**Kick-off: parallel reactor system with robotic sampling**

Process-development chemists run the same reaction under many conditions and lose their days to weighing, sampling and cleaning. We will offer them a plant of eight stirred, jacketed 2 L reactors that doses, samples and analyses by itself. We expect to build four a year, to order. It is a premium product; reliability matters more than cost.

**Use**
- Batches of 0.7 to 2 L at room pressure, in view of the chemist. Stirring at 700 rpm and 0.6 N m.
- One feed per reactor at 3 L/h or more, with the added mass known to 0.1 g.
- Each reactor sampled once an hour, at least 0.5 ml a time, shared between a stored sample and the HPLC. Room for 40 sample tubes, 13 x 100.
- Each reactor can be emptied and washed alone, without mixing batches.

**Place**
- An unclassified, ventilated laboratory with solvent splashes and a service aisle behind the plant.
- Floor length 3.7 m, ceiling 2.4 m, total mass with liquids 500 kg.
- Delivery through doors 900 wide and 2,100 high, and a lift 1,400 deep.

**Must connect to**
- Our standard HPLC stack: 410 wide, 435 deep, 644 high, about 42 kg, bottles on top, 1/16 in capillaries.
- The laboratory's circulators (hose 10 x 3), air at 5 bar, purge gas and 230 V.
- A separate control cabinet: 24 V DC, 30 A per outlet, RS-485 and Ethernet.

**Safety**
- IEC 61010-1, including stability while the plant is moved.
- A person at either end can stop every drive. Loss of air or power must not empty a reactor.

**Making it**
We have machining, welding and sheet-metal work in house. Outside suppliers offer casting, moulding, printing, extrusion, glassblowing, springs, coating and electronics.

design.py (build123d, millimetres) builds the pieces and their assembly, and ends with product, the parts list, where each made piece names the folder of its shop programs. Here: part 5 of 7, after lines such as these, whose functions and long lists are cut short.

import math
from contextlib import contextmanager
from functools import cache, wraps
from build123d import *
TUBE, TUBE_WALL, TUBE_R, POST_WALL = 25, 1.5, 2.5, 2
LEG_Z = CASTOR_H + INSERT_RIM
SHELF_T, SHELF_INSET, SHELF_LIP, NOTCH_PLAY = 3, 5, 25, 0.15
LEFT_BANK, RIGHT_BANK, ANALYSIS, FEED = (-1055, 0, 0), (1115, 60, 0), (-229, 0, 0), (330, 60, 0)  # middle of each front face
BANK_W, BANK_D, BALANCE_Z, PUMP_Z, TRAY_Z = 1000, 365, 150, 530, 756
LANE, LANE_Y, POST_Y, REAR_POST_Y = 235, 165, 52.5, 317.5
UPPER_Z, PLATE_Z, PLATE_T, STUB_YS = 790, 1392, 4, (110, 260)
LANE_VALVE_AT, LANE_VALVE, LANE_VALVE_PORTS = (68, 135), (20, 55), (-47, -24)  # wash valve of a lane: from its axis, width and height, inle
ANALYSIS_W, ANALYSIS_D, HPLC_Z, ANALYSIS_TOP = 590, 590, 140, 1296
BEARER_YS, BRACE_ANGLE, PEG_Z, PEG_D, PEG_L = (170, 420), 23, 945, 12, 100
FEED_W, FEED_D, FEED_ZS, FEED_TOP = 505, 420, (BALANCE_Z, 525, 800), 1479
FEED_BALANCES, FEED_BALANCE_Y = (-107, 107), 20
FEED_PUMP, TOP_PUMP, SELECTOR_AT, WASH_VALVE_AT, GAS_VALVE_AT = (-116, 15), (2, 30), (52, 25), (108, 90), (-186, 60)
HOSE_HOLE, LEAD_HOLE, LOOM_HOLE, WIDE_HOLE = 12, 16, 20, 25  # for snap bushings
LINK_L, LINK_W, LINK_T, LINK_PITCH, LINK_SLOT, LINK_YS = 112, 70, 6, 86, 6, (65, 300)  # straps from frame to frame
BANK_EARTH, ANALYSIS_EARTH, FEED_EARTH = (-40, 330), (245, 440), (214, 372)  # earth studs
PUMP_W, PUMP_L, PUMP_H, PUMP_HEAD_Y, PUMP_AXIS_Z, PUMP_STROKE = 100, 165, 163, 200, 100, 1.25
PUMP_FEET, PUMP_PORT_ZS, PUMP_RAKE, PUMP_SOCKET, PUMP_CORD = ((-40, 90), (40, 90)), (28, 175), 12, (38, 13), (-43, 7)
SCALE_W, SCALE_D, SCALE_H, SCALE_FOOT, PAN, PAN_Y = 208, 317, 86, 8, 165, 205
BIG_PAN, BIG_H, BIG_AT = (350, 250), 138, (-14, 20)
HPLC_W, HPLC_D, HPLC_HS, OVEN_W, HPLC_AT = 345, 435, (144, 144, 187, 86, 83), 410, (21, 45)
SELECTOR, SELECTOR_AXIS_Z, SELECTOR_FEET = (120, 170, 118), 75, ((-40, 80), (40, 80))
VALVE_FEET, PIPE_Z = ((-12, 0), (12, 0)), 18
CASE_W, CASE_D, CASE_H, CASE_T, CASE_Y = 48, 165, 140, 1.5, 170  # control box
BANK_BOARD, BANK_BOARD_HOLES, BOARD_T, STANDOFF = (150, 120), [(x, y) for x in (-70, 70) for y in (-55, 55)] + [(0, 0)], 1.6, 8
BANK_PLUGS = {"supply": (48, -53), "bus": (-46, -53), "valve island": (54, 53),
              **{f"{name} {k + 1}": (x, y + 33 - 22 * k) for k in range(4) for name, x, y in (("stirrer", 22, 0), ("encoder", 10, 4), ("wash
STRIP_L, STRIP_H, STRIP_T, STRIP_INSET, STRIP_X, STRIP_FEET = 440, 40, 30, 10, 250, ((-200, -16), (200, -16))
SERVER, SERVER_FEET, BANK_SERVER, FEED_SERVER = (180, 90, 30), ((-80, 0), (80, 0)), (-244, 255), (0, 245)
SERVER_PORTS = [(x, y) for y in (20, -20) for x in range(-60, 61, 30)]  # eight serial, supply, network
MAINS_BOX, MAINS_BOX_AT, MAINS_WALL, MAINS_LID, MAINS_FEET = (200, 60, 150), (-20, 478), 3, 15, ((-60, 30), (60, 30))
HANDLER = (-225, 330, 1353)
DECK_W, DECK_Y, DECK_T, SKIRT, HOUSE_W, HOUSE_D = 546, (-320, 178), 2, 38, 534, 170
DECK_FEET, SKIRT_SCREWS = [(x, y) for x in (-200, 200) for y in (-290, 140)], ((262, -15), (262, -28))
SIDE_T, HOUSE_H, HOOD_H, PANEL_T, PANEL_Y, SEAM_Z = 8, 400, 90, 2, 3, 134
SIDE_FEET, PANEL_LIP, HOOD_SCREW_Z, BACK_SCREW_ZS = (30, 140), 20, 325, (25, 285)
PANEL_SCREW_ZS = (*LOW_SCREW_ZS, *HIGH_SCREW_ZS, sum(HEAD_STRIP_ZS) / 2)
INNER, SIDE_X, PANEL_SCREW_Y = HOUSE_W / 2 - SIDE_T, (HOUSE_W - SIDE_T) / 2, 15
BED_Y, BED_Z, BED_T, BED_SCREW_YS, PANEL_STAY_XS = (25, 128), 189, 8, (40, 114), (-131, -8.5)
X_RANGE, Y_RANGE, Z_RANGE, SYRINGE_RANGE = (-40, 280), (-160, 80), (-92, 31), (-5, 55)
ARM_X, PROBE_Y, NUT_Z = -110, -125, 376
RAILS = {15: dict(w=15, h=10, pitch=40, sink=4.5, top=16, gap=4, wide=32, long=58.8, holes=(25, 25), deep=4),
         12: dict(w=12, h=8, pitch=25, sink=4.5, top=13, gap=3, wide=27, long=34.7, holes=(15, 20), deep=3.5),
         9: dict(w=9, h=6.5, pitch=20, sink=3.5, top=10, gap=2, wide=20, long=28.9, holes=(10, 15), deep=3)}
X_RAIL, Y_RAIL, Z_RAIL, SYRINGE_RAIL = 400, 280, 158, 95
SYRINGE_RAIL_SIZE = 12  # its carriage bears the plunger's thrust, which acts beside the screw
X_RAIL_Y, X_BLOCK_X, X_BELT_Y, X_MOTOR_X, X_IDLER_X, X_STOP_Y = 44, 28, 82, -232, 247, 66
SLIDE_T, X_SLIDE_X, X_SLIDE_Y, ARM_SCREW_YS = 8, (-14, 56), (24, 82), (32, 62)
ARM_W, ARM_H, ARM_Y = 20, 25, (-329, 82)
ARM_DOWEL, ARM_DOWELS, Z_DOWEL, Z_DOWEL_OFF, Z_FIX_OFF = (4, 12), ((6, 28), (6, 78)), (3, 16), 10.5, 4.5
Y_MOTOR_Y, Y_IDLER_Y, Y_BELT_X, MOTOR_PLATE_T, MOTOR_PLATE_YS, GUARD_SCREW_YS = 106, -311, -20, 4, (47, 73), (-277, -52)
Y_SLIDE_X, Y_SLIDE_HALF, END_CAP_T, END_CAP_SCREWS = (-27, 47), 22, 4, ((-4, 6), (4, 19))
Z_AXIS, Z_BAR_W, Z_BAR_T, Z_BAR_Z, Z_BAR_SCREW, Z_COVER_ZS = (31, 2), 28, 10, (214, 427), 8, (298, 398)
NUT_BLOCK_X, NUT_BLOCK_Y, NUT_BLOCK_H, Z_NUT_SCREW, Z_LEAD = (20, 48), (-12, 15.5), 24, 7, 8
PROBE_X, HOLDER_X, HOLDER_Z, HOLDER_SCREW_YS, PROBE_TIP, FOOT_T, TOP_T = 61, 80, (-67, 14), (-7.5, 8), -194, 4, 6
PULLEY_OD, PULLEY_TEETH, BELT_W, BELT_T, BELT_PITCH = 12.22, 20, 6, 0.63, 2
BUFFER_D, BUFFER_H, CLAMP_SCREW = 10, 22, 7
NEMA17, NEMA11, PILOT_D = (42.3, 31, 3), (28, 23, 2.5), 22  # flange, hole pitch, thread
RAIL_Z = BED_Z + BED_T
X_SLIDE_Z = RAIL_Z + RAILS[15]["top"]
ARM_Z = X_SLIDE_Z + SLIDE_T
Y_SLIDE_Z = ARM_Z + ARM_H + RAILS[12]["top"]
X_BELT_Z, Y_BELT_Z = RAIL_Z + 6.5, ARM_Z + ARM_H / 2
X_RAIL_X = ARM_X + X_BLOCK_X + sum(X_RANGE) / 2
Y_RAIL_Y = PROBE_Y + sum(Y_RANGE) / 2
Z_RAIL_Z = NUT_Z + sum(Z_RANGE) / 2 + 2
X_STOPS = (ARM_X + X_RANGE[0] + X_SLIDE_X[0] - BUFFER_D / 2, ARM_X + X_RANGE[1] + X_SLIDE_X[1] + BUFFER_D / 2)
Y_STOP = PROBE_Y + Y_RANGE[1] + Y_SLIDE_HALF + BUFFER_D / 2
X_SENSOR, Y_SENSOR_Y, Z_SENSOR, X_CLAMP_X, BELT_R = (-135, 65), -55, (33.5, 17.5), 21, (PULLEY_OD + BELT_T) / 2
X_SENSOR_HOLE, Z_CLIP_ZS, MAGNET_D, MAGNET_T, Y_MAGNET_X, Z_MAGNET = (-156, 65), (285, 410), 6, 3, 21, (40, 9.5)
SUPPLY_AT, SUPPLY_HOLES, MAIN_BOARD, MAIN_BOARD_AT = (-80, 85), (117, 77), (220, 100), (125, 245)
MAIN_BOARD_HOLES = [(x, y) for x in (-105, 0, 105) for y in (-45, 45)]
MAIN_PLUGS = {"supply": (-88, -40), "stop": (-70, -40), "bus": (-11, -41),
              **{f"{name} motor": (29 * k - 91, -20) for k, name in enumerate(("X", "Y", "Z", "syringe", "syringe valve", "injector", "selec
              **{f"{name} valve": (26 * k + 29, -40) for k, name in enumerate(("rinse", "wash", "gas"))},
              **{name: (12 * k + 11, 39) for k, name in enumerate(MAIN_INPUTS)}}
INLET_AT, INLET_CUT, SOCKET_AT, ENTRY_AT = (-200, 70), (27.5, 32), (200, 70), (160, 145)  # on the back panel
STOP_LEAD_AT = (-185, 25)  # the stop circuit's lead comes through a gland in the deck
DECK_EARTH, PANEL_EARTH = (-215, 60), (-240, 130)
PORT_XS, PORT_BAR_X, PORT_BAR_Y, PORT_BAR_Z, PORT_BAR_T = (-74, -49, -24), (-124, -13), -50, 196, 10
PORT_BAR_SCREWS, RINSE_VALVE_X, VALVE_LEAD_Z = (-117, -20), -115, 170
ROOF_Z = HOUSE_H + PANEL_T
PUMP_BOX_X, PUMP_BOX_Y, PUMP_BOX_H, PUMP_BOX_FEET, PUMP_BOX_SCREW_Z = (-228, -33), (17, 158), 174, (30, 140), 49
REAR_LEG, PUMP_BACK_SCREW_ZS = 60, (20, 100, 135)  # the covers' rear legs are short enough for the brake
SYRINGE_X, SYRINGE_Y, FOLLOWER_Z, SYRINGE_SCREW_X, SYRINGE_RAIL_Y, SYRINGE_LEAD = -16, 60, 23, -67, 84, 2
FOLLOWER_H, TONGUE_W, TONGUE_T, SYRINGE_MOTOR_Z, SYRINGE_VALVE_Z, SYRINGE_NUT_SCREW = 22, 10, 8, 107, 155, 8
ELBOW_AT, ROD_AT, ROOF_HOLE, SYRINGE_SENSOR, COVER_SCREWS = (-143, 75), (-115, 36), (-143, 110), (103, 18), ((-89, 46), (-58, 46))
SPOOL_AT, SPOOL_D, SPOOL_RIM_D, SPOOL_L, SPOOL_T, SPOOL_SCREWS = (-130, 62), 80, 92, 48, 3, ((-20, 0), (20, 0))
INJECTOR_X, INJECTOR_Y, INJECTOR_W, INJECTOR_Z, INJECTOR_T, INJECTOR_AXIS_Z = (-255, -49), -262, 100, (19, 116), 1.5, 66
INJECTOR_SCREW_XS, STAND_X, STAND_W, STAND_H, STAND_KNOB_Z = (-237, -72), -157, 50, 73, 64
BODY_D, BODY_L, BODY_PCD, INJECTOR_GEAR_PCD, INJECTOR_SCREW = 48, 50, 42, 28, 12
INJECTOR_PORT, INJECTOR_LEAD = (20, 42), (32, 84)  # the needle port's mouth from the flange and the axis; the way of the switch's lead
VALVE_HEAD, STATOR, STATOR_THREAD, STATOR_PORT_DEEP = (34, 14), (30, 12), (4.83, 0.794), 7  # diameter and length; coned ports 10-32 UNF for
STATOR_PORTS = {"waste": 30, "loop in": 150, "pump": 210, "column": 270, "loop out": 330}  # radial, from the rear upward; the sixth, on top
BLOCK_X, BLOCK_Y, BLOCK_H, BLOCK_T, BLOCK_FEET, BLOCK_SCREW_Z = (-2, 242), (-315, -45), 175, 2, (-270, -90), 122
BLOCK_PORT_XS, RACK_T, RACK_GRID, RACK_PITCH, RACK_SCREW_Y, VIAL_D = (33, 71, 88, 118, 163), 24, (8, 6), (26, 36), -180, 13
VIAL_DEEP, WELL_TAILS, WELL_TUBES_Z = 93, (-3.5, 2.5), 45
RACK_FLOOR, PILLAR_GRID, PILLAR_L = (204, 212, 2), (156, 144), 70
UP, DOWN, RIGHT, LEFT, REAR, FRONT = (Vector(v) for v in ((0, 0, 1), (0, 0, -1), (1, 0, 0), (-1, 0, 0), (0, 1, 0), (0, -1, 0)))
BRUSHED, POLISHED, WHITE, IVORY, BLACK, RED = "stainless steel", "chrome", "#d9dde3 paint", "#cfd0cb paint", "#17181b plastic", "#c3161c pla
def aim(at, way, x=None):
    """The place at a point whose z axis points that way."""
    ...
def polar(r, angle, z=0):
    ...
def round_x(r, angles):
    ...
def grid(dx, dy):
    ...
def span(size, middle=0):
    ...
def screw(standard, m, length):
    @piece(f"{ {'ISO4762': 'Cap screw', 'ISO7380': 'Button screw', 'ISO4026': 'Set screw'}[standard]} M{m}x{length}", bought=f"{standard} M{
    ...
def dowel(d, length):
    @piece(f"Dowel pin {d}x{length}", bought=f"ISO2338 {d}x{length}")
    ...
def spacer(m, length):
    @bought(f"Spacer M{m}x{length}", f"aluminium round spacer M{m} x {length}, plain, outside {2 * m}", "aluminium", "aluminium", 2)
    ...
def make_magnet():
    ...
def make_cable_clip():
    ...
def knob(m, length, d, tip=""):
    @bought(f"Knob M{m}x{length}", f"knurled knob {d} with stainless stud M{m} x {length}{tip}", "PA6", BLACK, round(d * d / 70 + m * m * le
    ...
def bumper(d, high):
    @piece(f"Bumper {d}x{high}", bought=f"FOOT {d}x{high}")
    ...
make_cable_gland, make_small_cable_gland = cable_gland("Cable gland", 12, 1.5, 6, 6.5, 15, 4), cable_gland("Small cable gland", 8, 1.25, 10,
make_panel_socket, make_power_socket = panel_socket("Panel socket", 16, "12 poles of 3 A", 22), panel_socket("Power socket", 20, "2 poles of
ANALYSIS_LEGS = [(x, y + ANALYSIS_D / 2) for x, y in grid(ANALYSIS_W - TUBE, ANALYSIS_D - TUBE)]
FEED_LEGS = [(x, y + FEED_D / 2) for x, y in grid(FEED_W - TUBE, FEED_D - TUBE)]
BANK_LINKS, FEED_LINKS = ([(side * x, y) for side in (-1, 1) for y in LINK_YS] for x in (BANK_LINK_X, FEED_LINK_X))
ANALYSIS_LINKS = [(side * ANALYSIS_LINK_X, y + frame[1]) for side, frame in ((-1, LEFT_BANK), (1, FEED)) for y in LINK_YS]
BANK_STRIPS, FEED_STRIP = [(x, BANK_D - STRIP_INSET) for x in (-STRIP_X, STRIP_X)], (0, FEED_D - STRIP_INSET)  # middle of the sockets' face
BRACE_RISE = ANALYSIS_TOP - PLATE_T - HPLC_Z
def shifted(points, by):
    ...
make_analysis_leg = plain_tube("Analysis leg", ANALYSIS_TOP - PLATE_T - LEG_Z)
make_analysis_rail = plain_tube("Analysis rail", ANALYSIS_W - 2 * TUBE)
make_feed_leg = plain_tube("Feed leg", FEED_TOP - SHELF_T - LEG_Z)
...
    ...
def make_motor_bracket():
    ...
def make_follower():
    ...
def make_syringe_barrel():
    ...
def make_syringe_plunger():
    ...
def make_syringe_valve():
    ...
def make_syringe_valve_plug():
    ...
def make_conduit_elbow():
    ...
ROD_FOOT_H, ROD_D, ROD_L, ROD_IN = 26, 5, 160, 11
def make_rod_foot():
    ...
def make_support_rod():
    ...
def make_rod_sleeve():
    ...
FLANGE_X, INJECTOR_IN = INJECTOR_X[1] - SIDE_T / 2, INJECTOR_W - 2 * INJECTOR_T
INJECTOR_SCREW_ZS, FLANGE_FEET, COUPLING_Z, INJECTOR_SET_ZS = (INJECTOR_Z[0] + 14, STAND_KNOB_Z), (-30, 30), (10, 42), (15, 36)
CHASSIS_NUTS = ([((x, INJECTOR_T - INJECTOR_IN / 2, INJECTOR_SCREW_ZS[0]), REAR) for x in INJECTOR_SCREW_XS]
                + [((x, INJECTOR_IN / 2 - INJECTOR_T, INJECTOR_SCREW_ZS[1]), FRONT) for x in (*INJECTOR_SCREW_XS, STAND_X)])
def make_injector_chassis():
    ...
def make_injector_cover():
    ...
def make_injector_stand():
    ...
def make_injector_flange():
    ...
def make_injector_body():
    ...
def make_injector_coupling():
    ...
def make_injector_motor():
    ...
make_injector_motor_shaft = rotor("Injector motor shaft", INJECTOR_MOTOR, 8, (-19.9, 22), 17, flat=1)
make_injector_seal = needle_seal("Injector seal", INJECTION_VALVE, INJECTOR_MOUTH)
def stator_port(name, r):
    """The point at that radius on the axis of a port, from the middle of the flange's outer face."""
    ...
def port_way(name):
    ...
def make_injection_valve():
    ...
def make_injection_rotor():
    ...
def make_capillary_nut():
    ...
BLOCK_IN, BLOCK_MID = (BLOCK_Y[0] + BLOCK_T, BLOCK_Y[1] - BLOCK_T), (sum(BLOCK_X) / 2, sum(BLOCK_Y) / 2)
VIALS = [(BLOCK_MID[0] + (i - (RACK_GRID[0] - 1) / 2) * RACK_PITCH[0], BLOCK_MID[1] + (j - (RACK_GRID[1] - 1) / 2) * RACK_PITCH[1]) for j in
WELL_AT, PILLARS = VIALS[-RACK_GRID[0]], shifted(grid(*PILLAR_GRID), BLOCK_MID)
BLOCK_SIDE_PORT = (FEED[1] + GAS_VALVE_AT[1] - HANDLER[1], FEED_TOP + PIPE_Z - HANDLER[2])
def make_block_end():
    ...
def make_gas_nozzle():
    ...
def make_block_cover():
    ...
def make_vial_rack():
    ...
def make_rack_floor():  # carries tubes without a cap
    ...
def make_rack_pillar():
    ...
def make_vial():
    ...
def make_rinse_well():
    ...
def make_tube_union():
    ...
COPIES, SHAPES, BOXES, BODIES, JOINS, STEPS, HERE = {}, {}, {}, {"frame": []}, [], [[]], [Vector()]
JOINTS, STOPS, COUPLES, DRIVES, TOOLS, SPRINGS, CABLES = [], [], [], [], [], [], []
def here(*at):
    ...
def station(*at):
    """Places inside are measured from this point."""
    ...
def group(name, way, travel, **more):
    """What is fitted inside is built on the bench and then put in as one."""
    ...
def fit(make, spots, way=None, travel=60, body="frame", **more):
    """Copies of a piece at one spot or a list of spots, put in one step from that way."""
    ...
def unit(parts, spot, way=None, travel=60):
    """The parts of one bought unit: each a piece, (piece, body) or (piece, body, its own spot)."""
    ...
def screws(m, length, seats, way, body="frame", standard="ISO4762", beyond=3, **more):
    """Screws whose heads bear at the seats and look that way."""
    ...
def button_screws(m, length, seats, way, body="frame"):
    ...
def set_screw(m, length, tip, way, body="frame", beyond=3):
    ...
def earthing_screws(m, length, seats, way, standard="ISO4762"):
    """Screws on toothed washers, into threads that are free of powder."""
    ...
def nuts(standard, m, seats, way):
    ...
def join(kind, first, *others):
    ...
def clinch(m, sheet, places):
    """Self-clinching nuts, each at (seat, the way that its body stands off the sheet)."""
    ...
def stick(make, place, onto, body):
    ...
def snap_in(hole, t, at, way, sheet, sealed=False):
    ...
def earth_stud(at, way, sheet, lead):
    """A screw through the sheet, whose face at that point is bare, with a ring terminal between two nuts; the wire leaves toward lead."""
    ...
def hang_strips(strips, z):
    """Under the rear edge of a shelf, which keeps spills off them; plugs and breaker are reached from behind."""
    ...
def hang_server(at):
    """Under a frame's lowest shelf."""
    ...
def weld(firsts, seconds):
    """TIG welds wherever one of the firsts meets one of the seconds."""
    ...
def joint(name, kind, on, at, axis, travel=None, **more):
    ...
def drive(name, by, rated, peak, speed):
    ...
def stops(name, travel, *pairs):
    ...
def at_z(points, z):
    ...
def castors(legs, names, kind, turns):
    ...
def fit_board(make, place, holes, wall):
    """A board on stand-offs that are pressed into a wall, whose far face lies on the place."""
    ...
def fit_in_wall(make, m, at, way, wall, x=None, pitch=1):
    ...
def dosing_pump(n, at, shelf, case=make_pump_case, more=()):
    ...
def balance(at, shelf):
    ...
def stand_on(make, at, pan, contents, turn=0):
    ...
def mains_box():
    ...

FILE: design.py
def analysis_frame():
    with group("analysis frame", FRONT, 700):
        low = fit(make_hplc_shelf, (0, 0, HPLC_Z))
        legs = fit(make_analysis_leg, at_z(ANALYSIS_LEGS, LEG_Z), UP, 60)
        rail_z, edge = HPLC_Z - SHELF_T - TUBE / 2, (ANALYSIS_W - TUBE) / 2
        sides = fit(make_analysis_rail, [aim((x, TUBE, rail_z), REAR, RIGHT) for x in (-edge, edge)], DOWN, 50)
        bearers = fit(make_analysis_rail, [aim((TUBE / 2 - edge, y, rail_z), RIGHT, UP) for y in BEARER_YS], DOWN, 50)
        lean, run = polar(1, 90 - BRACE_ANGLE), BRACE_RISE * math.tan(math.radians(BRACE_ANGLE))
        braces = fit(make_brace, [aim((run / 2 - 8, ANALYSIS_D - TUBE + 3, HPLC_Z), (-lean.X, 0, lean.Y), (lean.Y, 0, lean.X)),
                                  aim((10 - edge, (ANALYSIS_D + run) / 2 - 8, HPLC_Z), (0, -lean.X, lean.Y), (0, lean.Y, lean.X))], UP, 30)
        top = fit(make_handler_shelf, (0, 0, ANALYSIS_TOP), UP, 30)
        peg = fit(make_hose_peg, aim((edge - TUBE / 2, TUBE / 2, PEG_Z), LEFT), FRONT, 30)
        weld(legs, [low, top, peg] + sides)
        weld(sides + [low], bearers)
        weld(braces, [low, top])
        castors(ANALYSIS_LEGS, legs, BLACK_CASTOR, [0, 0, 180, 180])
    earth_stud((*ANALYSIS_EARTH, HPLC_Z), UP, SHELF_T, RIGHT)
    with station(*MAINS_BOX_AT, HPLC_Z):
        mains_box()
    return low, top


def load_hplc(low):
    with station(*HPLC_AT, HPLC_Z):
        modules = unit([make_hplc_modules, make_hplc_bays, make_hplc_pump_heads, make_hplc_screen], (0, 0, 0), FRONT, 500)[0]
        join("rests", modules, low)
        with group("solvent", UP, 90):
            join("rests", fit(make_solvent_bottle, (*SOLVENT_AT, HPLC_TRAY_Z)), modules)
            fit(make_solvent_cap, (*SOLVENT_AT, HPLC_TRAY_Z + SOLVENT_H), UP, 30)
        with group("rinse", UP, 90):
            join("rests", fit(make_rinse_bottle, (*RINSE_AT, HPLC_TRAY_Z)), modules)
            fit(make_rinse_cap, (*RINSE_AT, HPLC_TRAY_Z + REAGENT_H), UP, 30)


def feed_frame():
    with group("feed frame", FRONT, 700):
        shelves = [fit(make_feed_base, (0, 0, FEED_ZS[0]))]
        legs = fit(make_feed_leg, at_z(FEED_LEGS, LEG_Z), UP, 70)
        shelves += [fit(make, (0, 0, z), UP, FEED_TOP + 10 - z) for make, z in zip((make_feed_pump_shelf, make_feed_shelf), FEED_ZS[1:])]
        rails = []
        for z, way in ((FEED_ZS[0], DOWN), (FEED_TOP, UP)):
            rails += fit(make_feed_front_rail, [aim((x + TUBE / 2, y, z - SHELF_T - TUBE / 2), RIGHT, UP) for x, y in FEED_LEGS[:2]], way, 55)
            rails += fit(make_feed_side_rail, [aim((x, TUBE, z - SHELF_T - TUBE / 2), REAR, RIGHT) for x, _ in FEED_LEGS[::2]], way, 55)
        top = fit(make_feed_top, (0, 0, FEED_TOP), UP, 30)
        weld(legs, shelves + rails)
        weld([top], rails)
        castors(FEED_LEGS, legs, WHITE_CASTOR, [0, 0, 180, 180])
    earth_stud((*FEED_EARTH, FEED_ZS[0]), UP, SHELF_T, REAR)
    return shelves + [top]


def link_frames():
    holes = [Vector(frame) + Vector(x, y, z) for frame, links, z in ((LEFT_BANK, BANK_LINKS[2:], BALANCE_Z), (ANALYSIS, ANALYSIS_LINKS, HPLC_Z), (FEED, FEED_LINKS, FEED_ZS[0]), (RIGHT_BANK, BANK_LINKS[:2], BALANCE_Z)) for x, y in links]
    for gap, side in zip((holes[:4], holes[4:8], holes[8:]), (1, -1, -1)):
        path = [[0, 0, 36], [side * 160, 0, 0], [0, -460, 0]]  # in through the frame that is still empty
        if low := [h for h in gap if h.Z < BALANCE_Z]:
            fit(spacer(6, BALANCE_Z - HPLC_Z), low, path=path)
        fit(make_frame_link, [((a.X + b.X) / 2, a.Y, BALANCE_Z) for a, b in zip(gap[:2], gap[2:])], path=path)
        for pair in (gap[:2], gap[2:]):
            fit(screw("ISO7380", 6, 30 if pair == low else 20), [(h.X, h.Y, BALANCE_Z + LINK_T) for h in pair], path=path)
    nuts("ISO10511", 6, [h + DOWN * SHELF_T for h in holes], DOWN)


def feed_units(shelves):
    dosing_pump(9, (*FEED_PUMP, FEED_ZS[1]), shelves[1])
    dosing_pump(10, (*TOP_PUMP, FEED_TOP), shelves[3], make_green_pump_case, [(make_pump_pressure_valve, "frame", (0, PUMP_HEAD_Y, PUMP_PORT_ZS[1]))])
    with station(*SELECTOR_AT, FEED_ZS[1]):
        actuator, _, plug = unit([make_selector_actuator, make_selector_head, (make_selector_rotor, "selector")], (0, 0, 0), FRONT, 220)
        screws(5, 12, at_z(SELECTOR_FEET, -SHELF_T), DOWN)
        joint("selector", "hinge", "frame", (0, 0, SELECTOR_AXIS_Z), REAR)
        drive("selector", (actuator, plug), 1, 1.5, 180)
    for parts, at in (([make_wash_valve_body, make_wash_valve_coil], WASH_VALVE_AT), ([make_gas_valve_body, make_gas_valve_coil], GAS_VALVE_AT)):
        body = unit(parts, (*at, FEED_TOP), UP, 20)[0]
        screws(4, 10, at_z(shifted(VALVE_FEET, at), FEED_TOP - SHELF_T), DOWN, beyond=TUBE + 3)
    with station(*GAS_VALVE_AT, FEED_TOP + PIPE_Z):
        join("crimp", fit(make_gas_pipe, aim((-18, 0, 0), LEFT), LEFT, 14), body, fit(make_pressure_switch, (SWITCH_X, 0, 0), LEFT, 14))  # the ferrules of two compression fittings
    for z in FEED_ZS[1:]:
        hang_strips([FEED_STRIP], z)
    hang_server(FEED_SERVER)
    pans = [balance((x, FEED_BALANCE_Y, FEED_ZS[0]), shelves[0]) for x in FEED_BALANCES]
    y, z = FEED_BALANCE_Y + PAN_Y, FEED_ZS[0] + SCALE_H
    stand_on(beaker("1000 ml"), (FEED_PUMP[0], FEED_PUMP[1] + PUMP_HEAD_Y - SUCTION_OFF, z), pans[0], feed("1000 ml", "red"), 180)
    for x in REAGENT_XS:
        join("rests", unit([make_reagent_bottle, make_reagent], (x, y - 45, z), FRONT, 260)[0], pans[1])
        fit(make_reagent_cap, (x, y - 45, z + REAGENT_H), UP, 48)
    base, _, pan = unit([make_large_balance_base, make_large_balance_console, make_large_balance_pan], (*BIG_AT, FEED_ZS[2]), FRONT, 360)
    join("rests", base, shelves[2])
    stand_on(make_jug, (TOP_PUMP[0], TOP_PUMP[1] + PUMP_HEAD_Y - SUCTION_OFF, FEED_ZS[2] + BIG_H), pan, feed("5000 ml", "green"))


def fit_guide(parts, size, length, rail, block_at, bodies, screw_length):
    """A rail with its screws; the carriage is pushed aside for those that it covers."""
    plane, r = Plane(rail), RAILS[size]
    _, carriage = unit([(parts[0], bodies[0]), (parts[1], bodies[1], rail * Pos(block_at, 0, 0))], rail, plane.z_dir, 30)
    for covered in (False, True):
        seats = [plane.from_local_coords((x, 0, r["h"] - r["sink"])) for x in rail_holes(size, length) if (abs(x - block_at) < r["long"] / 2 + 4) == covered]
        screws(3, screw_length, seats, plane.z_dir, bodies[0], **({"aside": {carriage: list(plane.x_dir * math.copysign(r["long"] + 8, -block_at))}} if covered else {}))
    return carriage


def fit_sensor(place, body="frame"):
    way = Plane(place).z_dir
    fit(make_home_sensor, place, way, 15, body)
    screws(3, 8, [(place * Pos(0, 0, 3)).position], way, body)


def belt_drive(axis, on, motor, pulley_at, plate, idler):
    """Motor, pulley and idler of one axis; the places' z axes look away from the plate."""
    way, side = Plane(motor).z_dir, Plane(motor).y_dir
    by = unit([(make_belt_motor, on), (make_belt_motor_shaft, f"{axis} pulley")], motor, -way, 30)
    screws(3, plate + 4, [(motor * Pos(x, y, plate)).position for x, y in grid(NEMA17[1], NEMA17[1])], way, on)
    pulley = fit(make_pulley, motor * Pos(0, 0, pulley_at), way, 25, f"{axis} pulley")
    set_screw(3, 6, (motor * Pos(0, 2, pulley_at + 8)).position, side, f"{axis} pulley")
    _, wheel = unit([(make_idler_sleeve, on), (make_idler_wheel, f"{axis} idler")], idler, way, 20)
    screws(4, 20 if on == "frame" else 25, [(idler * Pos(0, 0, IDLER_H - IDLER_MID)).position], way, on)
    for name, place in ((f"{axis} pulley", motor), (f"{axis} idler", idler)):
        joint(name, "hinge", on, place.position, way)
    drive(axis, by, 26, 54, 250)
    return pulley, wheel


def couple_belt(axis, wheels, belt, clamp, way):
    pulley, idler = wheels
    COUPLES.append({"follows": f"{axis} pulley", "drive": axis, "ratio": way * 360 / (PULLEY_TEETH * BELT_PITCH), "between": [pulley, clamp], "belt": belt})
    COUPLES.append({"follows": f"{axis} idler", "drive": f"{axis} pulley", "between": [idler, pulley], "belt": belt})


def z_tower():
    """All that rides on the Y carriage; x and y from its middle."""
    top, x = Y_SLIDE_Z + SLIDE_T, Z_AXIS[0]
    slide = fit(make_y_slide, (0, 0, Y_SLIDE_Z), body="y")
    with group("z column", FRONT, 40):
        column = fit(make_z_column, (x, Z_BAR_Y, Z_BAR_Z[0]), body="y")
        join("press", column, *fit(dowel(*Z_DOWEL), [aim((s, Z_FRONT, top - SLIDE_T / 2), REAR) for s in Z_DOWEL_XS], REAR, 14, "y"))
        stick(make_magnet, aim((Y_MAGNET_X, -Y_SLIDE_HALF, Y_BELT_Z), REAR), column, "y")
        fit_guide(Z_GUIDE, 9, Z_RAIL, aim((x, -Y_SLIDE_HALF, Z_RAIL_Z), REAR, UP), NUT_Z - Z_RAIL_Z, ("y", "z"), 8)
    screws(3, 16, [(s, Z_FRONT, top - SLIDE_T / 2) for s in Z_FIX_XS], FRONT, "y")
    motor, lead, nut = unit([(make_z_motor, "y"), (make_z_screw, "z screw"), (make_z_nut, "z", aim((*Z_AXIS, NUT_Z - NUT_BLOCK_H / 2), DOWN, RIGHT))], (*Z_AXIS, Y_SLIDE_Z), DOWN, 180)
    screws(2.5, 8, at_z(shifted(grid(NEMA11[1], NEMA11[1]), Z_AXIS), top - 3), UP, "y")
    nut_block = fit(make_nut_block, (0, 0, NUT_Z), UP, 70, "z")
    screws(3, 30, [(s, NUT_BLOCK_Y[1], NUT_Z + z) for s, z in Z_BLOCK_HOLES], REAR, "z")
    screws(2.5, 30, [(x, Z_AXIS[1] + y, NUT_Z + NUT_BLOCK_H / 2) for y in (-Z_NUT_SCREW, Z_NUT_SCREW)], UP, "z")
    stick(make_magnet, Pos(*Z_MAGNET, NUT_Z + NUT_BLOCK_H / 2), nut_block, "z")
    with group("z top", UP, 20):
        roof_plate = fit(make_z_top, (0, 0, Z_BAR_Z[1]), body="y")
        fit_sensor(aim((*Z_SENSOR, Z_BAR_Z[1]), DOWN, RIGHT), "y")
        upper = fit(bumper(6, Z_BAR_Z[1] - NUT_Z - Z_RANGE[1] - NUT_BLOCK_H // 2), (x + 10, -7, Z_BAR_Z[1]), DOWN, 10, "y")
    screws(3, 12, [(s, Z_BAR_Y, Z_BAR_Z[1] + TOP_T) for s in Z_BAR_SCREW_XS], UP, "y")
    with group("probe foot", DOWN, 25):
        foot = fit(make_probe_foot, (0, 0, Z_BAR_Z[0] - FOOT_T), body="y")
        join("press", foot, fit(make_probe_guide, (PROBE_X, 0, Z_BAR_Z[0]), UP, 10, "y"))
    button_screws(3, 10, [(s, Z_BAR_Y, Z_BAR_Z[0] - FOOT_T) for s in Z_BAR_SCREW_XS], DOWN, "y")
    lower = fit(bumper(6, NUT_Z + Z_RANGE[0] + HOLDER_Z[0] - Z_BAR_Z[0]), aim((PROBE_X, 9, Z_BAR_Z[0]), DOWN), UP, 10, "y")
    join("glue", upper, roof_plate)
    join("glue", lower, foot)
    holder = fit(make_probe_holder, (0, 0, NUT_Z), RIGHT, 20, "z")
    screws(3, 30, [(HOLDER_X - 8, y, NUT_Z) for y in HOLDER_SCREW_YS], RIGHT, "z")
    cover = fit(make_z_cover, (0, 0, 0), REAR, 65, "y")
    for z in Z_CLIP_ZS:
        stick(make_cable_clip, aim((x, Z_COVER_Y, z), REAR, UP), cover, "y")
    button_screws(3, 6, [(Z_LEFT - GUARD_T, Z_BAR_Y, z) for z in Z_COVER_ZS], LEFT, "y")
    joint("z", "slide", "y", (x, -Y_SLIDE_HALF, NUT_Z), UP, Z_RANGE)
    joint("z screw", "hinge", "y", (*Z_AXIS, top), UP)
    COUPLES.append({"follows": "z screw", "drive": "z", "ratio": -360 / Z_LEAD, "between": [lead, nut], "unit": True})
    stops("z", Z_RANGE, (holder, lower), (nut_block, upper))
    drive("z", (motor, lead), 22, 44, 120)
    return slide


def syringe_pump(hood):
    """On the hood; z from its top."""
    with group("syringe drive", UP, 20):
        plate = fit(make_pump_support_plate, (PUMP_BOX_XS[1], 0, 0))
        fit_guide(SYRINGE_GUIDE, SYRINGE_RAIL_SIZE, SYRINGE_RAIL, aim((PLATE_IN, SYRINGE_RAIL_Y, SYRINGE_RAIL_Z), LEFT, UP), FOLLOWER_Z - SYRINGE_RAIL_Z, ("frame", "syringe"), 10)
        fit_sensor(aim((PLATE_IN, *SYRINGE_SENSOR), LEFT, UP))
        with group("follower", LEFT, 50):
            follower = fit(make_follower, (0, 0, FOLLOWER_Z), body="syringe")
            stick(make_magnet, aim((FOLLOWER_X[1], SYRINGE_SENSOR[0], FOLLOWER_Z), RIGHT), follower, "syringe")
        screws(3, 30, [(FOLLOWER_X[0], y, FOLLOWER_Z + z) for y, z in FOLLOWER_HOLES], LEFT, "syringe")
        axis = (SYRINGE_SCREW_X, SYRINGE_Y)
        with group("syringe motor", UP, 180):
            motor, lead, nut = unit([make_syringe_motor, (make_syringe_screw, "syringe screw"), (make_syringe_nut, "syringe", (*axis, FOLLOWER_Z + FOLLOWER_H / 2))], aim((*axis, SYRINGE_MOTOR_Z), DOWN, RIGHT))
            fit(make_motor_bracket, (*axis, SYRINGE_MOTOR_Z), DOWN, 110)
            screws(3, 12, at_z(shifted(grid(NEMA17[1], NEMA17[1]), axis), SYRINGE_MOTOR_Z - SLIDE_T), DOWN)
        screws(3, 16, [(PUMP_BOX_X[1], y, SYRINGE_MOTOR_Z - SLIDE_T / 2) for y in BRACKET_SCREW_YS], RIGHT)
        screws(3, 25, [(SYRINGE_SCREW_X, y, FOLLOWER_Z - FOLLOWER_H / 2) for y in span(2 * SYRINGE_NUT_SCREW, SYRINGE_Y)], DOWN, "syringe")
        with group("syringe and valve", RIGHT, 60):
            valve = unit([make_syringe_valve, (make_syringe_valve_plug, "syringe valve")], (PUMP_BOX_X[1], SYRINGE_Y, SYRINGE_VALVE_Z))
            unit([make_syringe_barrel, (make_syringe_plunger, "syringe")], (SYRINGE_X, SYRINGE_Y, 0), DOWN, 25)
        screws(3, 14, [(PLATE_IN, y, z) for y, z in VALVE_SCREWS], LEFT)
        screws(3, 14, [(SYRINGE_X, SYRINGE_Y, FOLLOWER_Z + TONGUE_Z[0])], DOWN, "syringe")
    fit(make_pump_end_plate, (PUMP_BOX_XS[0], 0, 0), UP, 20)
    screws(4, 12, [(x, y, -PANEL_T) for x in PUMP_BOX_XS for y in PUMP_BOX_FEET], DOWN)
    snap_in(LOOM_HOLE, PANEL_T, (*ROOF_HOLE, 0), UP, hood)
    front, top = PUMP_BOX_Y[0] - PANEL_T, PUMP_BOX_H + PANEL_T
    with group("pump cover", UP, 190):
        clinch(3, fit(make_pump_cover, (0, 0, 0)), [((x, PUMP_BOX_Y[0], z), REAR) for x, z in COVER_SCREWS])
        button_screws(3, 6, [(x, front, z) for x, z in COVER_SCREWS], FRONT)
        fit_in_wall(make_conduit_elbow, 16, (ELBOW_AT[0], front, ELBOW_AT[1]), FRONT, PANEL_T, RIGHT)
        fit(make_rod_foot, (*ROD_AT, top), UP, 10)
        screws(5, 12, [(*ROD_AT, PUMP_BOX_H)], DOWN)
        rod = fit(make_support_rod, (*ROD_AT, top + ROD_FOOT_H - ROD_IN), UP, 15)
        join("press", rod, fit(make_rod_sleeve, (*ROD_AT, top + ROD_FOOT_H), UP, 155))
    with group("pump back", REAR, 25):
        rear, seats = PUMP_BOX_Y[1], shifted(SPOOL_SCREWS, SPOOL_AT)
        clinch(3, fit(make_pump_back, (0, rear, 0)), [((x, rear, z), FRONT) for x, z in seats])
        fit(make_holding_coil_spool, aim((SPOOL_AT[0], rear + PANEL_T, SPOOL_AT[1]), REAR, RIGHT), REAR, 15)
        screws(3, 8, [(x, rear + PANEL_T + SPOOL_T, z) for x, z in seats], REAR, standard="ISO7380", beyond=SPOOL_L)
    button_screws(3, 8, [(x, front, PUMP_BOX_SCREW_Z) for x in PUMP_BOX_XS], FRONT)
    button_screws(3, 8, [(x, PUMP_BOX_Y[1] + PANEL_T, z) for x in PUMP_BOX_XS for z in PUMP_BACK_SCREW_ZS], REAR)
    joint("syringe", "slide", "frame", (PLATE_IN, SYRINGE_RAIL_Y, FOLLOWER_Z), UP, SYRINGE_RANGE)
    joint("syringe screw", "hinge", "frame", (*axis, SYRINGE_MOTOR_Z), UP)
    joint("syringe valve", "hinge", "frame", (SYRINGE_X, SYRINGE_Y, SYRINGE_VALVE_Z), LEFT, (0, 90))
    COUPLES.append({"follows": "syringe screw", "drive": "syringe", "ratio": -360 / SYRINGE_LEAD, "between": [lead, nut], "unit": True})
    stops("syringe", SYRINGE_RANGE, (follower, plate), (follower, plate))
    drive("syringe", (motor, lead), 100, 140, 30)
    drive("syringe valve", valve, 0.3, 0.45, 180)

def injector():
    """y from its axis."""
    inside, z, low = INJECTOR_X[1] - SIDE_T, INJECTOR_AXIS_Z, INJECTOR_Z[0]
    body = aim((inside, 0, z), LEFT, FRONT)
    fit(make_injector_stand, (STAND_X, 0, 0), UP, 20)
    button_screws(4, 6, at_z(shifted(STAND_SCREWS, (0, -INJECTOR_Y)), DECK_T), UP)
    with group("injector", UP, 70):
        fit(make_injector_flange, (FLANGE_X, 0, z))
        unit([make_injection_valve, make_injector_seal, (make_injection_rotor, "injector")], (INJECTOR_X[1], 0, z), RIGHT, 40)
        screws(3, 14, [(inside, y, z + dz) for y, dz in round_x(INJECTOR_SCREW, (0, 180))], LEFT)
        with group("injector drive", LEFT, 30):
            fit(make_injector_body, body)
            motor = unit([make_injector_motor, (make_injector_motor_shaft, "injector")], aim((inside - BODY_L, 0, z), RIGHT, REAR), LEFT, 28)
            screws(3, 10, [(body * Pos(polar(INJECTOR_GEAR_PCD / 2, a, BODY_L - 6))).position for a in range(45, 360, 90)], RIGHT)
            fit(make_injector_coupling, body, RIGHT, 48, "injector")
        screws(3, 14, [(INJECTOR_X[1], y, z + dz) for y, dz in round_x(BODY_PCD / 2, range(45, 360, 90))], RIGHT)
        for along in INJECTOR_SET_ZS:
            set_screw(4, 6, (inside - along, 0, z + 3), UP, "injector")
        for name in STATOR_PORTS:
            fit(make_capillary_nut, aim(Vector(INJECTOR_X[1], 0, z) + stator_port(name, STATOR[0] / 2), port_way(name)), port_way(name), 10)
        with group("injector chassis", DOWN, 100):
            chassis = fit(make_injector_chassis, (0, 0, 0))
            clinch(3, chassis, CHASSIS_NUTS)
        button_screws(4, 10, [(FLANGE_X, y, low) for y in FLANGE_FEET], DOWN)
        for at in ((0, low + 30), INJECTOR_LEAD):
            snap_in(LEAD_HOLE, INJECTOR_T, (INJECTOR_X[0], *at), LEFT, chassis)
        with group("injector cover", UP, 100):
            clinch(3, fit(make_injector_cover, (0, 0, 0)), [((STAND_X, -INJECTOR_IN / 2, STAND_KNOB_Z), REAR)])
        for way, high in zip((FRONT, REAR), INJECTOR_SCREW_ZS):
            button_screws(3, 6, [(x, way.Y * INJECTOR_W / 2, high) for x in INJECTOR_SCREW_XS], way)
        join("glue", chassis, *fit(bumper(20, low), [(x - 8 * (x > STAND_X), y, low) for x in INJECTOR_SCREW_XS for y in FLANGE_FEET], DOWN, 10))
    for way in (FRONT, REAR):
        fit(knob(3, 8, 18), aim((STAND_X, way.Y * (INJECTOR_W / 2 + DECK_T + 0.1), STAND_KNOB_Z), way), way, 10)
    joint("injector", "hinge", "frame", (inside, 0, z), RIGHT, (0, 60))
    drive("injector", motor, 1.2, 2, 240)


def handler(shelf):
    lifted = {"z": Z_RANGE[1]}
    with group("handler", UP, 40):
        deck = fit(make_deck, (0, 0, 0))
        clinch(4, deck, [(seat, DOWN) for seat in at_z(STAND_SCREWS, -DECK_T)])
        clinch(3, deck, [((x, DECK_Y[0] + DECK_T, z), REAR) for x, z in SKIRT_SCREWS])
        button_screws(3, 6, [(x, DECK_Y[0], z) for x, z in SKIRT_SCREWS], FRONT)
        fit_in_wall(make_cable_gland, 12, (*STOP_LEAD_AT, -DECK_T), DOWN, DECK_T, pitch=1.5)
        earth_stud((*DECK_EARTH, 0), UP, DECK_T, REAR)
        for foot in fit(make_deck_foot, at_z(DECK_FEET, -DECK_T), DOWN, 45):
            join("rests", foot, shelf)
        button_screws(5, 12, at_z(DECK_FEET, 0), UP)
        fit(make_side_plate, [(-SIDE_X, 0, 0), (SIDE_X, 0, 0)], UP, 20)
        fit(make_block_end, [(x, 0, 0) for x in BLOCK_END_XS], UP, 20)
        earthing_screws(4, 12, [(x, y, -DECK_T) for x in (-SIDE_X, SIDE_X) for y in SIDE_FEET], DOWN)
        screws(4, 12, at_z([(x, y) for x in BLOCK_END_XS for y in BLOCK_FEET], -DECK_T), DOWN)
        fit(make_gas_nozzle, aim((BLOCK_X[1], *BLOCK_SIDE_PORT), RIGHT), RIGHT, 12)
        fit(make_power_supply, (*SUPPLY_AT, 0), UP, 20)
        screws(3, 4, at_z(shifted(grid(*SUPPLY_HOLES), SUPPLY_AT), -DECK_T), DOWN)
        with group("block cover", UP, 185):
            cover = fit(make_block_cover, (0, 0, 0))
            fit(make_tube_union, [aim((x, BLOCK_Y[0], BLOCK_SCREW_Z), FRONT) for x in BLOCK_PORT_XS], FRONT, 12)
            nuts("ISO4035", 5, [(x, BLOCK_IN[0], BLOCK_SCREW_Z) for x in BLOCK_PORT_XS], REAR)
            snap_in(LEAD_HOLE, BLOCK_T, (WELL_AT[0], BLOCK_Y[1], WELL_TUBES_Z), REAR, cover)
        for y, way in zip(BLOCK_Y, (FRONT, REAR)):
            button_screws(3, 8, [(x, y, BLOCK_SCREW_Z) for x in BLOCK_END_XS], way)
        with group("rack", UP, PILLAR_L + 10):
            rack = fit(make_vial_rack, (0, 0, BLOCK_H))
            fit(make_rack_pillar, at_z(PILLARS, BLOCK_H - PILLAR_L), DOWN, 10)
            screws(4, 30, at_z(PILLARS, BLOCK_H + RACK_T - 6), UP)
            fit(make_rack_floor, (0, 0, BLOCK_H - PILLAR_L), DOWN, 10)
            button_screws(4, 10, at_z(PILLARS, BLOCK_H - PILLAR_L - RACK_FLOOR[2]), DOWN)
        screws(4, 30, [(x, RACK_SCREW_Y, BLOCK_H + RACK_T - 6) for x in BLOCK_END_XS], UP)
        with station(0, INJECTOR_Y, 0):
            injector()
        fit(make_lower_panel, (0, 0, 0), UP, 410)
        with group("slot panel", UP, 290):
            snap_in(HOSE_HOLE, PANEL_T, (RINSE_VALVE_X, PANEL_Y, VALVE_LEAD_Z), FRONT, fit(make_slot_panel, (0, 0, 0)))
            fit(make_port_bar, (0, 0, PORT_BAR_Z), FRONT, 15)
            screws(3, 8, [(x, PANEL_Y + PANEL_T, PORT_BAR_Z + PORT_BAR_T / 2) for x in PORT_BAR_SCREWS], REAR)
            for x, parts in zip(PORT_XS, (TRANSFER_PORT, REAGENT_PORT, REAGENT_PORT)):
                unit(parts, (x, PORT_BAR_Y, PORT_BAR_Z + PORT_BAR_T), UP, 58)
            fit(make_rinse_valve, (RINSE_VALVE_X, PORT_BAR_Y, PORT_BAR_Z), DOWN, 12)
        fit(make_head_strip, (0, 0, 0), UP, 110)
        for side in (-1, 1):
            earthing_screws(3, 8, [(side * (INNER - PANEL_T), PANEL_SCREW_Y, z) for z in PANEL_SCREW_ZS], LEFT * side)
        with group("x axis", UP, 260):
            fit(make_x_bed, (0, 0, RAIL_Z))
            fit_guide(X_GUIDE, 15, X_RAIL, Pos(X_RAIL_X, X_RAIL_Y, RAIL_Z), ARM_X + X_BLOCK_X - X_RAIL_X, ("frame", "x"), 12)
            wheels = belt_drive("x", "frame", Pos(X_MOTOR_X, X_BELT_Y, BED_Z), X_BELT_Z - BED_Z, BED_T, Pos(X_IDLER_X, X_BELT_Y, X_BELT_Z))
            x_stops = fit(make_end_stop, [(x, X_STOP_Y, RAIL_Z) for x in X_STOPS], UP, 10)
            fit_sensor(Pos(*X_SENSOR, RAIL_Z))
            x_belt = fit(make_x_belt, (X_MOTOR_X, X_BELT_Y, X_BELT_Z), in_place="wound")
            with station(ARM_X, 0, 0):
                with group("x slide", UP, 20):
                    x_slide = fit(make_x_slide, (0, 0, X_SLIDE_Z), body="x")
                    join("press", x_slide, *fit(dowel(*ARM_DOWEL), at_z(ARM_DOWELS, X_SLIDE_Z), UP, 12, "x"))
                    stick(make_magnet, aim((X_SENSOR[0] - ARM_X - X_RANGE[0], X_SENSOR[1], X_SLIDE_Z), DOWN), x_slide, "x")
                screws(3, 8, at_z(shifted(grid(*RAILS[15]["holes"]), (X_BLOCK_X, X_RAIL_Y)), ARM_Z - SUNK[1]), UP, "x")
                clamp = fit(make_x_belt_clamp, (X_CLAMP_X, X_BELT_Y - BELT_R, X_SLIDE_Z), body="x", path=[[60, 0, 0], [0, 0, 30]])
                screws(3, 12, [(X_CLAMP_X + x, X_BELT_Y - BELT_R, ARM_Z) for x in (-CLAMP_SCREW, CLAMP_SCREW)], UP, "x")
                joint("x", "slide", "frame", (X_BLOCK_X, X_RAIL_Y, X_SLIDE_Z), RIGHT, X_RANGE, after=lifted)
            couple_belt("x", wheels, x_belt, clamp, 1)
            stops("x", X_RANGE, *((x_slide, stop) for stop in x_stops))
        for side in (-1, 1):
            screws(4, 16, [(side * HOUSE_W / 2, y, BED_Z + BED_T / 2) for y in BED_SCREW_YS], RIGHT * side)
        fit(spacer(4, BED_Y[0] - PANEL_Y - PANEL_T), [aim((x, BED_Y[0], BED_Z + BED_T / 2), FRONT) for x in PANEL_STAY_XS], path=[[0, 0, -16], [0, 200, 0]])
        button_screws(4, 30, [(x, PANEL_Y, BED_Z + BED_T / 2) for x in PANEL_STAY_XS], FRONT)
        with station(ARM_X, 0, 0):
            with group("y arm", None, 0, path=[[0, 0, 5.5], [0, 510, 0]]):
                fit(make_y_arm, (0, 0, ARM_Z), body="x")
                fit_guide(Y_GUIDE, 12, Y_RAIL, aim((0, Y_RAIL_Y, ARM_Z + ARM_H), UP, REAR), PROBE_Y - Y_RAIL_Y, ("x", "y"), 10)
                fit(make_y_motor_plate, (-ARM_W / 2, Y_MOTOR_Y, Y_BELT_Z), LEFT, 15, "x")
                screws(4, 14, [(-ARM_W / 2 - MOTOR_PLATE_T, y, Y_BELT_Z) for y in MOTOR_PLATE_YS], LEFT, "x")
                fit(make_idler_spacer, aim((-ARM_W / 2, Y_IDLER_Y, Y_BELT_Z), LEFT), LEFT, 10, "x")
                wheels = belt_drive("y", "x", aim((-ARM_W / 2, Y_MOTOR_Y, Y_BELT_Z), LEFT, FRONT), -Y_BELT_X - ARM_W / 2, MOTOR_PLATE_T, aim((Y_BELT_X, Y_IDLER_Y, Y_BELT_Z), LEFT, FRONT))
                y_belt = fit(make_y_belt, aim((Y_BELT_X, Y_MOTOR_Y, Y_BELT_Z), LEFT, FRONT), body="x", in_place="wound")
                clamp = fit(make_y_belt_clamp, Location((Y_BELT_X, PROBE_Y, Y_SLIDE_Z), 90), LEFT, 15, "y")
                fit_sensor(aim((ARM_W / 2, Y_SENSOR_Y, Y_BELT_Z), RIGHT, REAR), "x")
                rear_stop = fit(make_end_stop, (0, Y_STOP, ARM_Z + ARM_H), UP, 10, "x")
                fit(make_belt_guard, (0, 0, ARM_Z), DOWN, 45, "x")
                button_screws(3, 6, [(0, y, ARM_Z - GUARD_T) for y in GUARD_SCREW_YS], DOWN, "x")
            screws(5, 30, [(0, y, ARM_Z + ARM_H - ARM_SUNK[1]) for y in ARM_SCREW_YS], UP, "x")
            with station(0, PROBE_Y, 0):
                with group("z tower", UP, 70):
                    y_slide = z_tower()
                screws(3, 8, at_z(Y_BLOCK_HOLES, Y_SLIDE_Z + SLIDE_T - SUNK[1]), UP, "y")
                screws(3, 12, [(Y_BELT_X, y, Y_SLIDE_Z + SLIDE_T) for y in (-CLAMP_SCREW, CLAMP_SCREW)], UP, "y")
                probe = fit(make_probe, (PROBE_X, 0, NUT_Z), UP, 220, "z")
                fit(knob(4, 10, 16), aim((PROBE_X, -PROBE_GROOVE[0] / 2 - 10, NUT_Z + HOLDER_KNOB_Z), FRONT), FRONT, 12, "z")
                joint("y", "slide", "x", (0, 0, Y_SLIDE_Z), REAR, Y_RANGE, after=lifted)
                TOOLS.append({"on": probe, "at": list(here(PROBE_X, 0, NUT_Z + PROBE_TIP)), "payload_kg": 0.1})
            with group("arm cap", FRONT, 30):
                fit(make_arm_cap, (0, ARM_Y[0], ARM_Z), body="x")
                front_stop = fit(make_end_stop, aim((FRONT_STOP_X, ARM_Y[0], Y_SLIDE_Z + SLIDE_T / 2), REAR), REAR, 10, "x")
            button_screws(3, 10, [(x, ARM_Y[0] - END_CAP_T, ARM_Z + z) for x, z in END_CAP_SCREWS], FRONT, "x")
            couple_belt("y", wheels, y_belt, clamp, 1)
            stops("y", Y_RANGE, (y_slide, front_stop), (y_slide, rear_stop))
        back = HOUSE_D + PANEL_T
        with group("back panel", REAR, 50):
            panel = fit(make_back_panel, (0, HOUSE_D, 0))
            fit_board(make_main_board, aim((MAIN_BOARD_AT[0], back, MAIN_BOARD_AT[1]), FRONT, RIGHT), MAIN_BOARD_HOLES, panel)
            clinch(3, panel, [((x, HOUSE_D, z), FRONT) for x, z in shifted(INLET_SCREWS, INLET_AT)])
            place = aim((INLET_AT[0], back, INLET_AT[1]), REAR, LEFT)
            join("press", fit(make_mains_inlet, place, REAR, 38), fit(make_inlet_boot, place, FRONT, 30))
            button_screws(3, 8, [(x, back + 3, z) for x, z in shifted(INLET_SCREWS, INLET_AT)], REAR)
            earth_stud((PANEL_EARTH[0], HOUSE_D, PANEL_EARTH[1]), FRONT, PANEL_T, DOWN)
            fit_in_wall(make_panel_socket, 16, (SOCKET_AT[0], back, SOCKET_AT[1]), REAR, PANEL_T)
            snap_in(WIDE_HOLE, PANEL_T, (ENTRY_AT[0], back, ENTRY_AT[1]), REAR, panel)
        button_screws(3, 8, [(x, back, z) for x in (-SIDE_X, SIDE_X) for z in BACK_SCREW_ZS], REAR)
        with station(0, 0, ROOF_Z):
            with group("hood", UP, 100):
                syringe_pump(fit(make_hood, (0, 0, 0)))
        button_screws(3, 8, [(x, -PANEL_T, HOOD_SCREW_Z) for x in (-SIDE_X, SIDE_X)], FRONT)
        earthing_screws(3, 8, [(x, back, HOOD_SCREW_Z) for x in (-SIDE_X, SIDE_X)], REAR, "ISO7380")
    join("rests", rack, fit(make_rinse_well, (*WELL_AT, BLOCK_H + RACK_T), UP, 105))
    join("rests", rack, *fit(make_vial, at_z(VIALS[:RACK_GRID[0]], BLOCK_H + RACK_T), UP, 100))


# ================================================================ cables, tubes and hoses
# The ties that hold them to the frames and behind each bushing, the tees, and the plugs at their ends are not drawn
# Mains, 24 V, network, air, purge gas, circulators, extract, receivers and waste cans are the laboratory's: the plant ends at its inlets, couplings and open pipes
CABLE, SIGNAL, EARTH, TUBING, AIR_LINE, PIPE = "black rubber", "#8a8d90 plastic", "#8fb52a plastic", "#e6e8ea plastic", "#26384a plastic", BRUSHED
BACK, CASE_BOARD_X = BANK_D + 8, STANDOFF + BOARD_T - CASE_W / 2
WASTE_AT = (40, 720, 450)  # the rinse well's hose ends over a 10 L can behind the analysis frame, 260 from the nearest socket strip
PIPE_Y, GAS_Z, GAS_TAP = REAR_POST_Y + TUBE / 2 + 10, PLATE_Z - 12, 40  # wash and gas headers behind a bank's posts, and where a lane taps the gas
RISER, WASH_ZS, GAP_XS = (598, RIGHT_BANK[1] + PIPE_Y), (PLATE_Z + LANE_VALVE_PORTS[0], 1290, 1232, 1183), (72, 606)  # pipes and lines between the frames
BEHIND_HANDLER, BOARD_FACE = 560, HOUSE_D + PANEL_T - STANDOFF - BOARD_T
SOCKETS_Z, UNDER_Z, DRIP_Z = BALANCE_Z - SHELF_T - SERVER[2], 100, 65  # each lead hangs in a drip loop below its socket
PLUG_ROOM, PLUG_LOOP = 60, 44  # behind and below a strip's socket


def line(d, finish, *corners, r=None):
    """A cable or tube through the corners, rounded at each. A corner is a point, or (body, point) where it moves."""
    bodies = [c[0] if isinstance(c, tuple) and isinstance(c[0], str) else "frame" for c in corners]
    points = [here(c if body == "frame" else c[1]) for c, body in zip(corners, bodies)]
    legs = [b - a for a, b in zip(points, points[1:])]
    turns = [0] + [math.tan(math.radians(a.get_angle(b)) / 2) for a, b in zip(legs, legs[1:])] + [0]
    fits = [0.98 * leg.length / max(a + b, 1e-6) for leg, a, b in zip(legs, turns, turns[1:])]
    through = [(bodies[0], points[0], legs[0])]
    for k in range(1, len(legs)):
        cut = turns[k] * min(r or max(6 * d, 25), fits[k - 1], fits[k])
        for way, leg in ((-1, legs[k - 1]), (1, legs[k])):
            point = points[k] + leg.normalized() * way * cut
            if (point - through[-1][1]).length > 3 and (point - points[-1]).length > 3:
                through.append((bodies[k], point, leg))
    through.append((bodies[-1], points[-1], legs[-1]))
    CABLES.append({"d": d, "finish": finish, "through": [[body, [round(v, 2) for v in at], [round(v, 4) for v in way.normalized()]] for body, at, way in through]})


def plant(*at):
    """A point of the whole plant, seen from the station."""
    return Vector(*at) - HERE[-1]


def to_selector(n):
    """The end of the sample line of reactor n: down between the frames and along the shelf's edge to its port."""
    left, k = n <= 4, (n - 1) % 4
    x, z, out = GAP_XS[not left], FEED_ZS[1] + 10 + 3 * k, polar(1, (90 + 45 * k) if left else (45 - 45 * k))
    axis = Vector(FEED) + Vector(SELECTOR_AT[0], SELECTOR_AT[1] - 25, FEED_ZS[1] + SELECTOR_AXIS_Z)
    port_at = lambda r, y=0: plant(axis + Vector(out.X * r, y, out.Y * r))
    return [plant(x, 100 + 4 * k, PLATE_Z + 12 + 3 * k), plant(x, 100 + 4 * k, z), plant(x, 40, z), plant(axis.X + (-120 if left else 150), 35, z), port_at(66, -6), port_at(52), port_at(33)]


def onto_bank_board(name, x):
    """The last corners of a lead, from beside its plug."""
    y, z = CASE_Y + CASE_BOARD_AT[0] + BANK_PLUGS[name][0], BALANCE_Z + CASE_BOARD_AT[1] + BANK_PLUGS[name][1]
    return [Vector(x, y, z), Vector(CASE_BOARD_X, y, z)]


def onto_main_board(name, y=138):
    x, z = (a + b for a, b in zip(MAIN_BOARD_AT, MAIN_PLUGS[name]))
    return [plant(Vector(HANDLER) + Vector(x, depth, z)) for depth in (y, BOARD_FACE)]


def from_below(x, y, behind, low=DRIP_Z):
    """The last corners of a lead that comes down behind a frame and goes up into a socket under its lowest shelf."""
    return [Vector(x, behind, UNDER_Z), Vector(x, y, low), Vector(x, y, SOCKETS_Z)]


def into_strip(strip, shelf_z, x, riser):
    """The last corners of a lead that comes up or down behind a frame at the riser, along below a strip, and into its socket at x."""
    x, y, z = strip[0] + x, strip[1], shelf_z - SHELF_T - STRIP_H / 2
    return [Vector(riser, y + PLUG_ROOM, z - PLUG_LOOP), Vector(x, y + PLUG_ROOM, z - PLUG_LOOP), Vector(x, y + PLUG_ROOM, z), Vector(x, y, z)]


def from_level(z, corners):
    """Those corners, after the one at height z in line with the first."""
    return [Vector(corners[0].X, corners[0].Y, z), *corners]


def server_port(server, k):
    return shifted(SERVER_PORTS, server)[k]


def from_pump(at, socket, proud):
    """The first corners of a lead from a pump's front panel, round its side and along the shelf."""
    (u, v), side = socket, math.copysign(33, socket[0])
    return [Vector(at) + Vector(*p) for p in ((u, -proud, v), (u, -proud - 17, v), (u + side, -proud - 17, 5), (u + side, PUMP_L + 70, 5))]


def pump_cord(at, strip, shelf_z, outlet):
    way = from_pump(at, PUMP_CORD, 7)
    near = abs(way[-1].X - strip[0] - outlet) < 2 * PLUG_LOOP
    plug = into_strip(strip, shelf_z, outlet, strip[0] + outlet - 2 * PLUG_LOOP if near else way[-1].X)
    line(5, CABLE, *way, *from_level(way[-1].Z, plug))


def balance_leads(rear, behind, plug, port_at):
    """Supply, from a plug-top adaptor, and data."""
    line(4, CABLE, rear + LEFT * 8, (rear.X - 8, plug[0].Y, rear.Z), *from_level(rear.Z, plug))
    line(4, CABLE, rear + RIGHT * 8, (rear.X + 8, behind, rear.Z), *from_below(*port_at, behind))


def server_supply(server, plug):
    x, y = server_port(server, 8)
    line(4, CABLE, (x, y, SOCKETS_Z), (x, y, DRIP_Z + 10), (x, plug[0].Y, DRIP_Z + 10), *from_level(DRIP_Z + 10, plug))


def bank_strips(hand):
    """The strip of the pumps, toward the middle of the row, and that of the balances."""
    return BANK_STRIPS[::-hand]
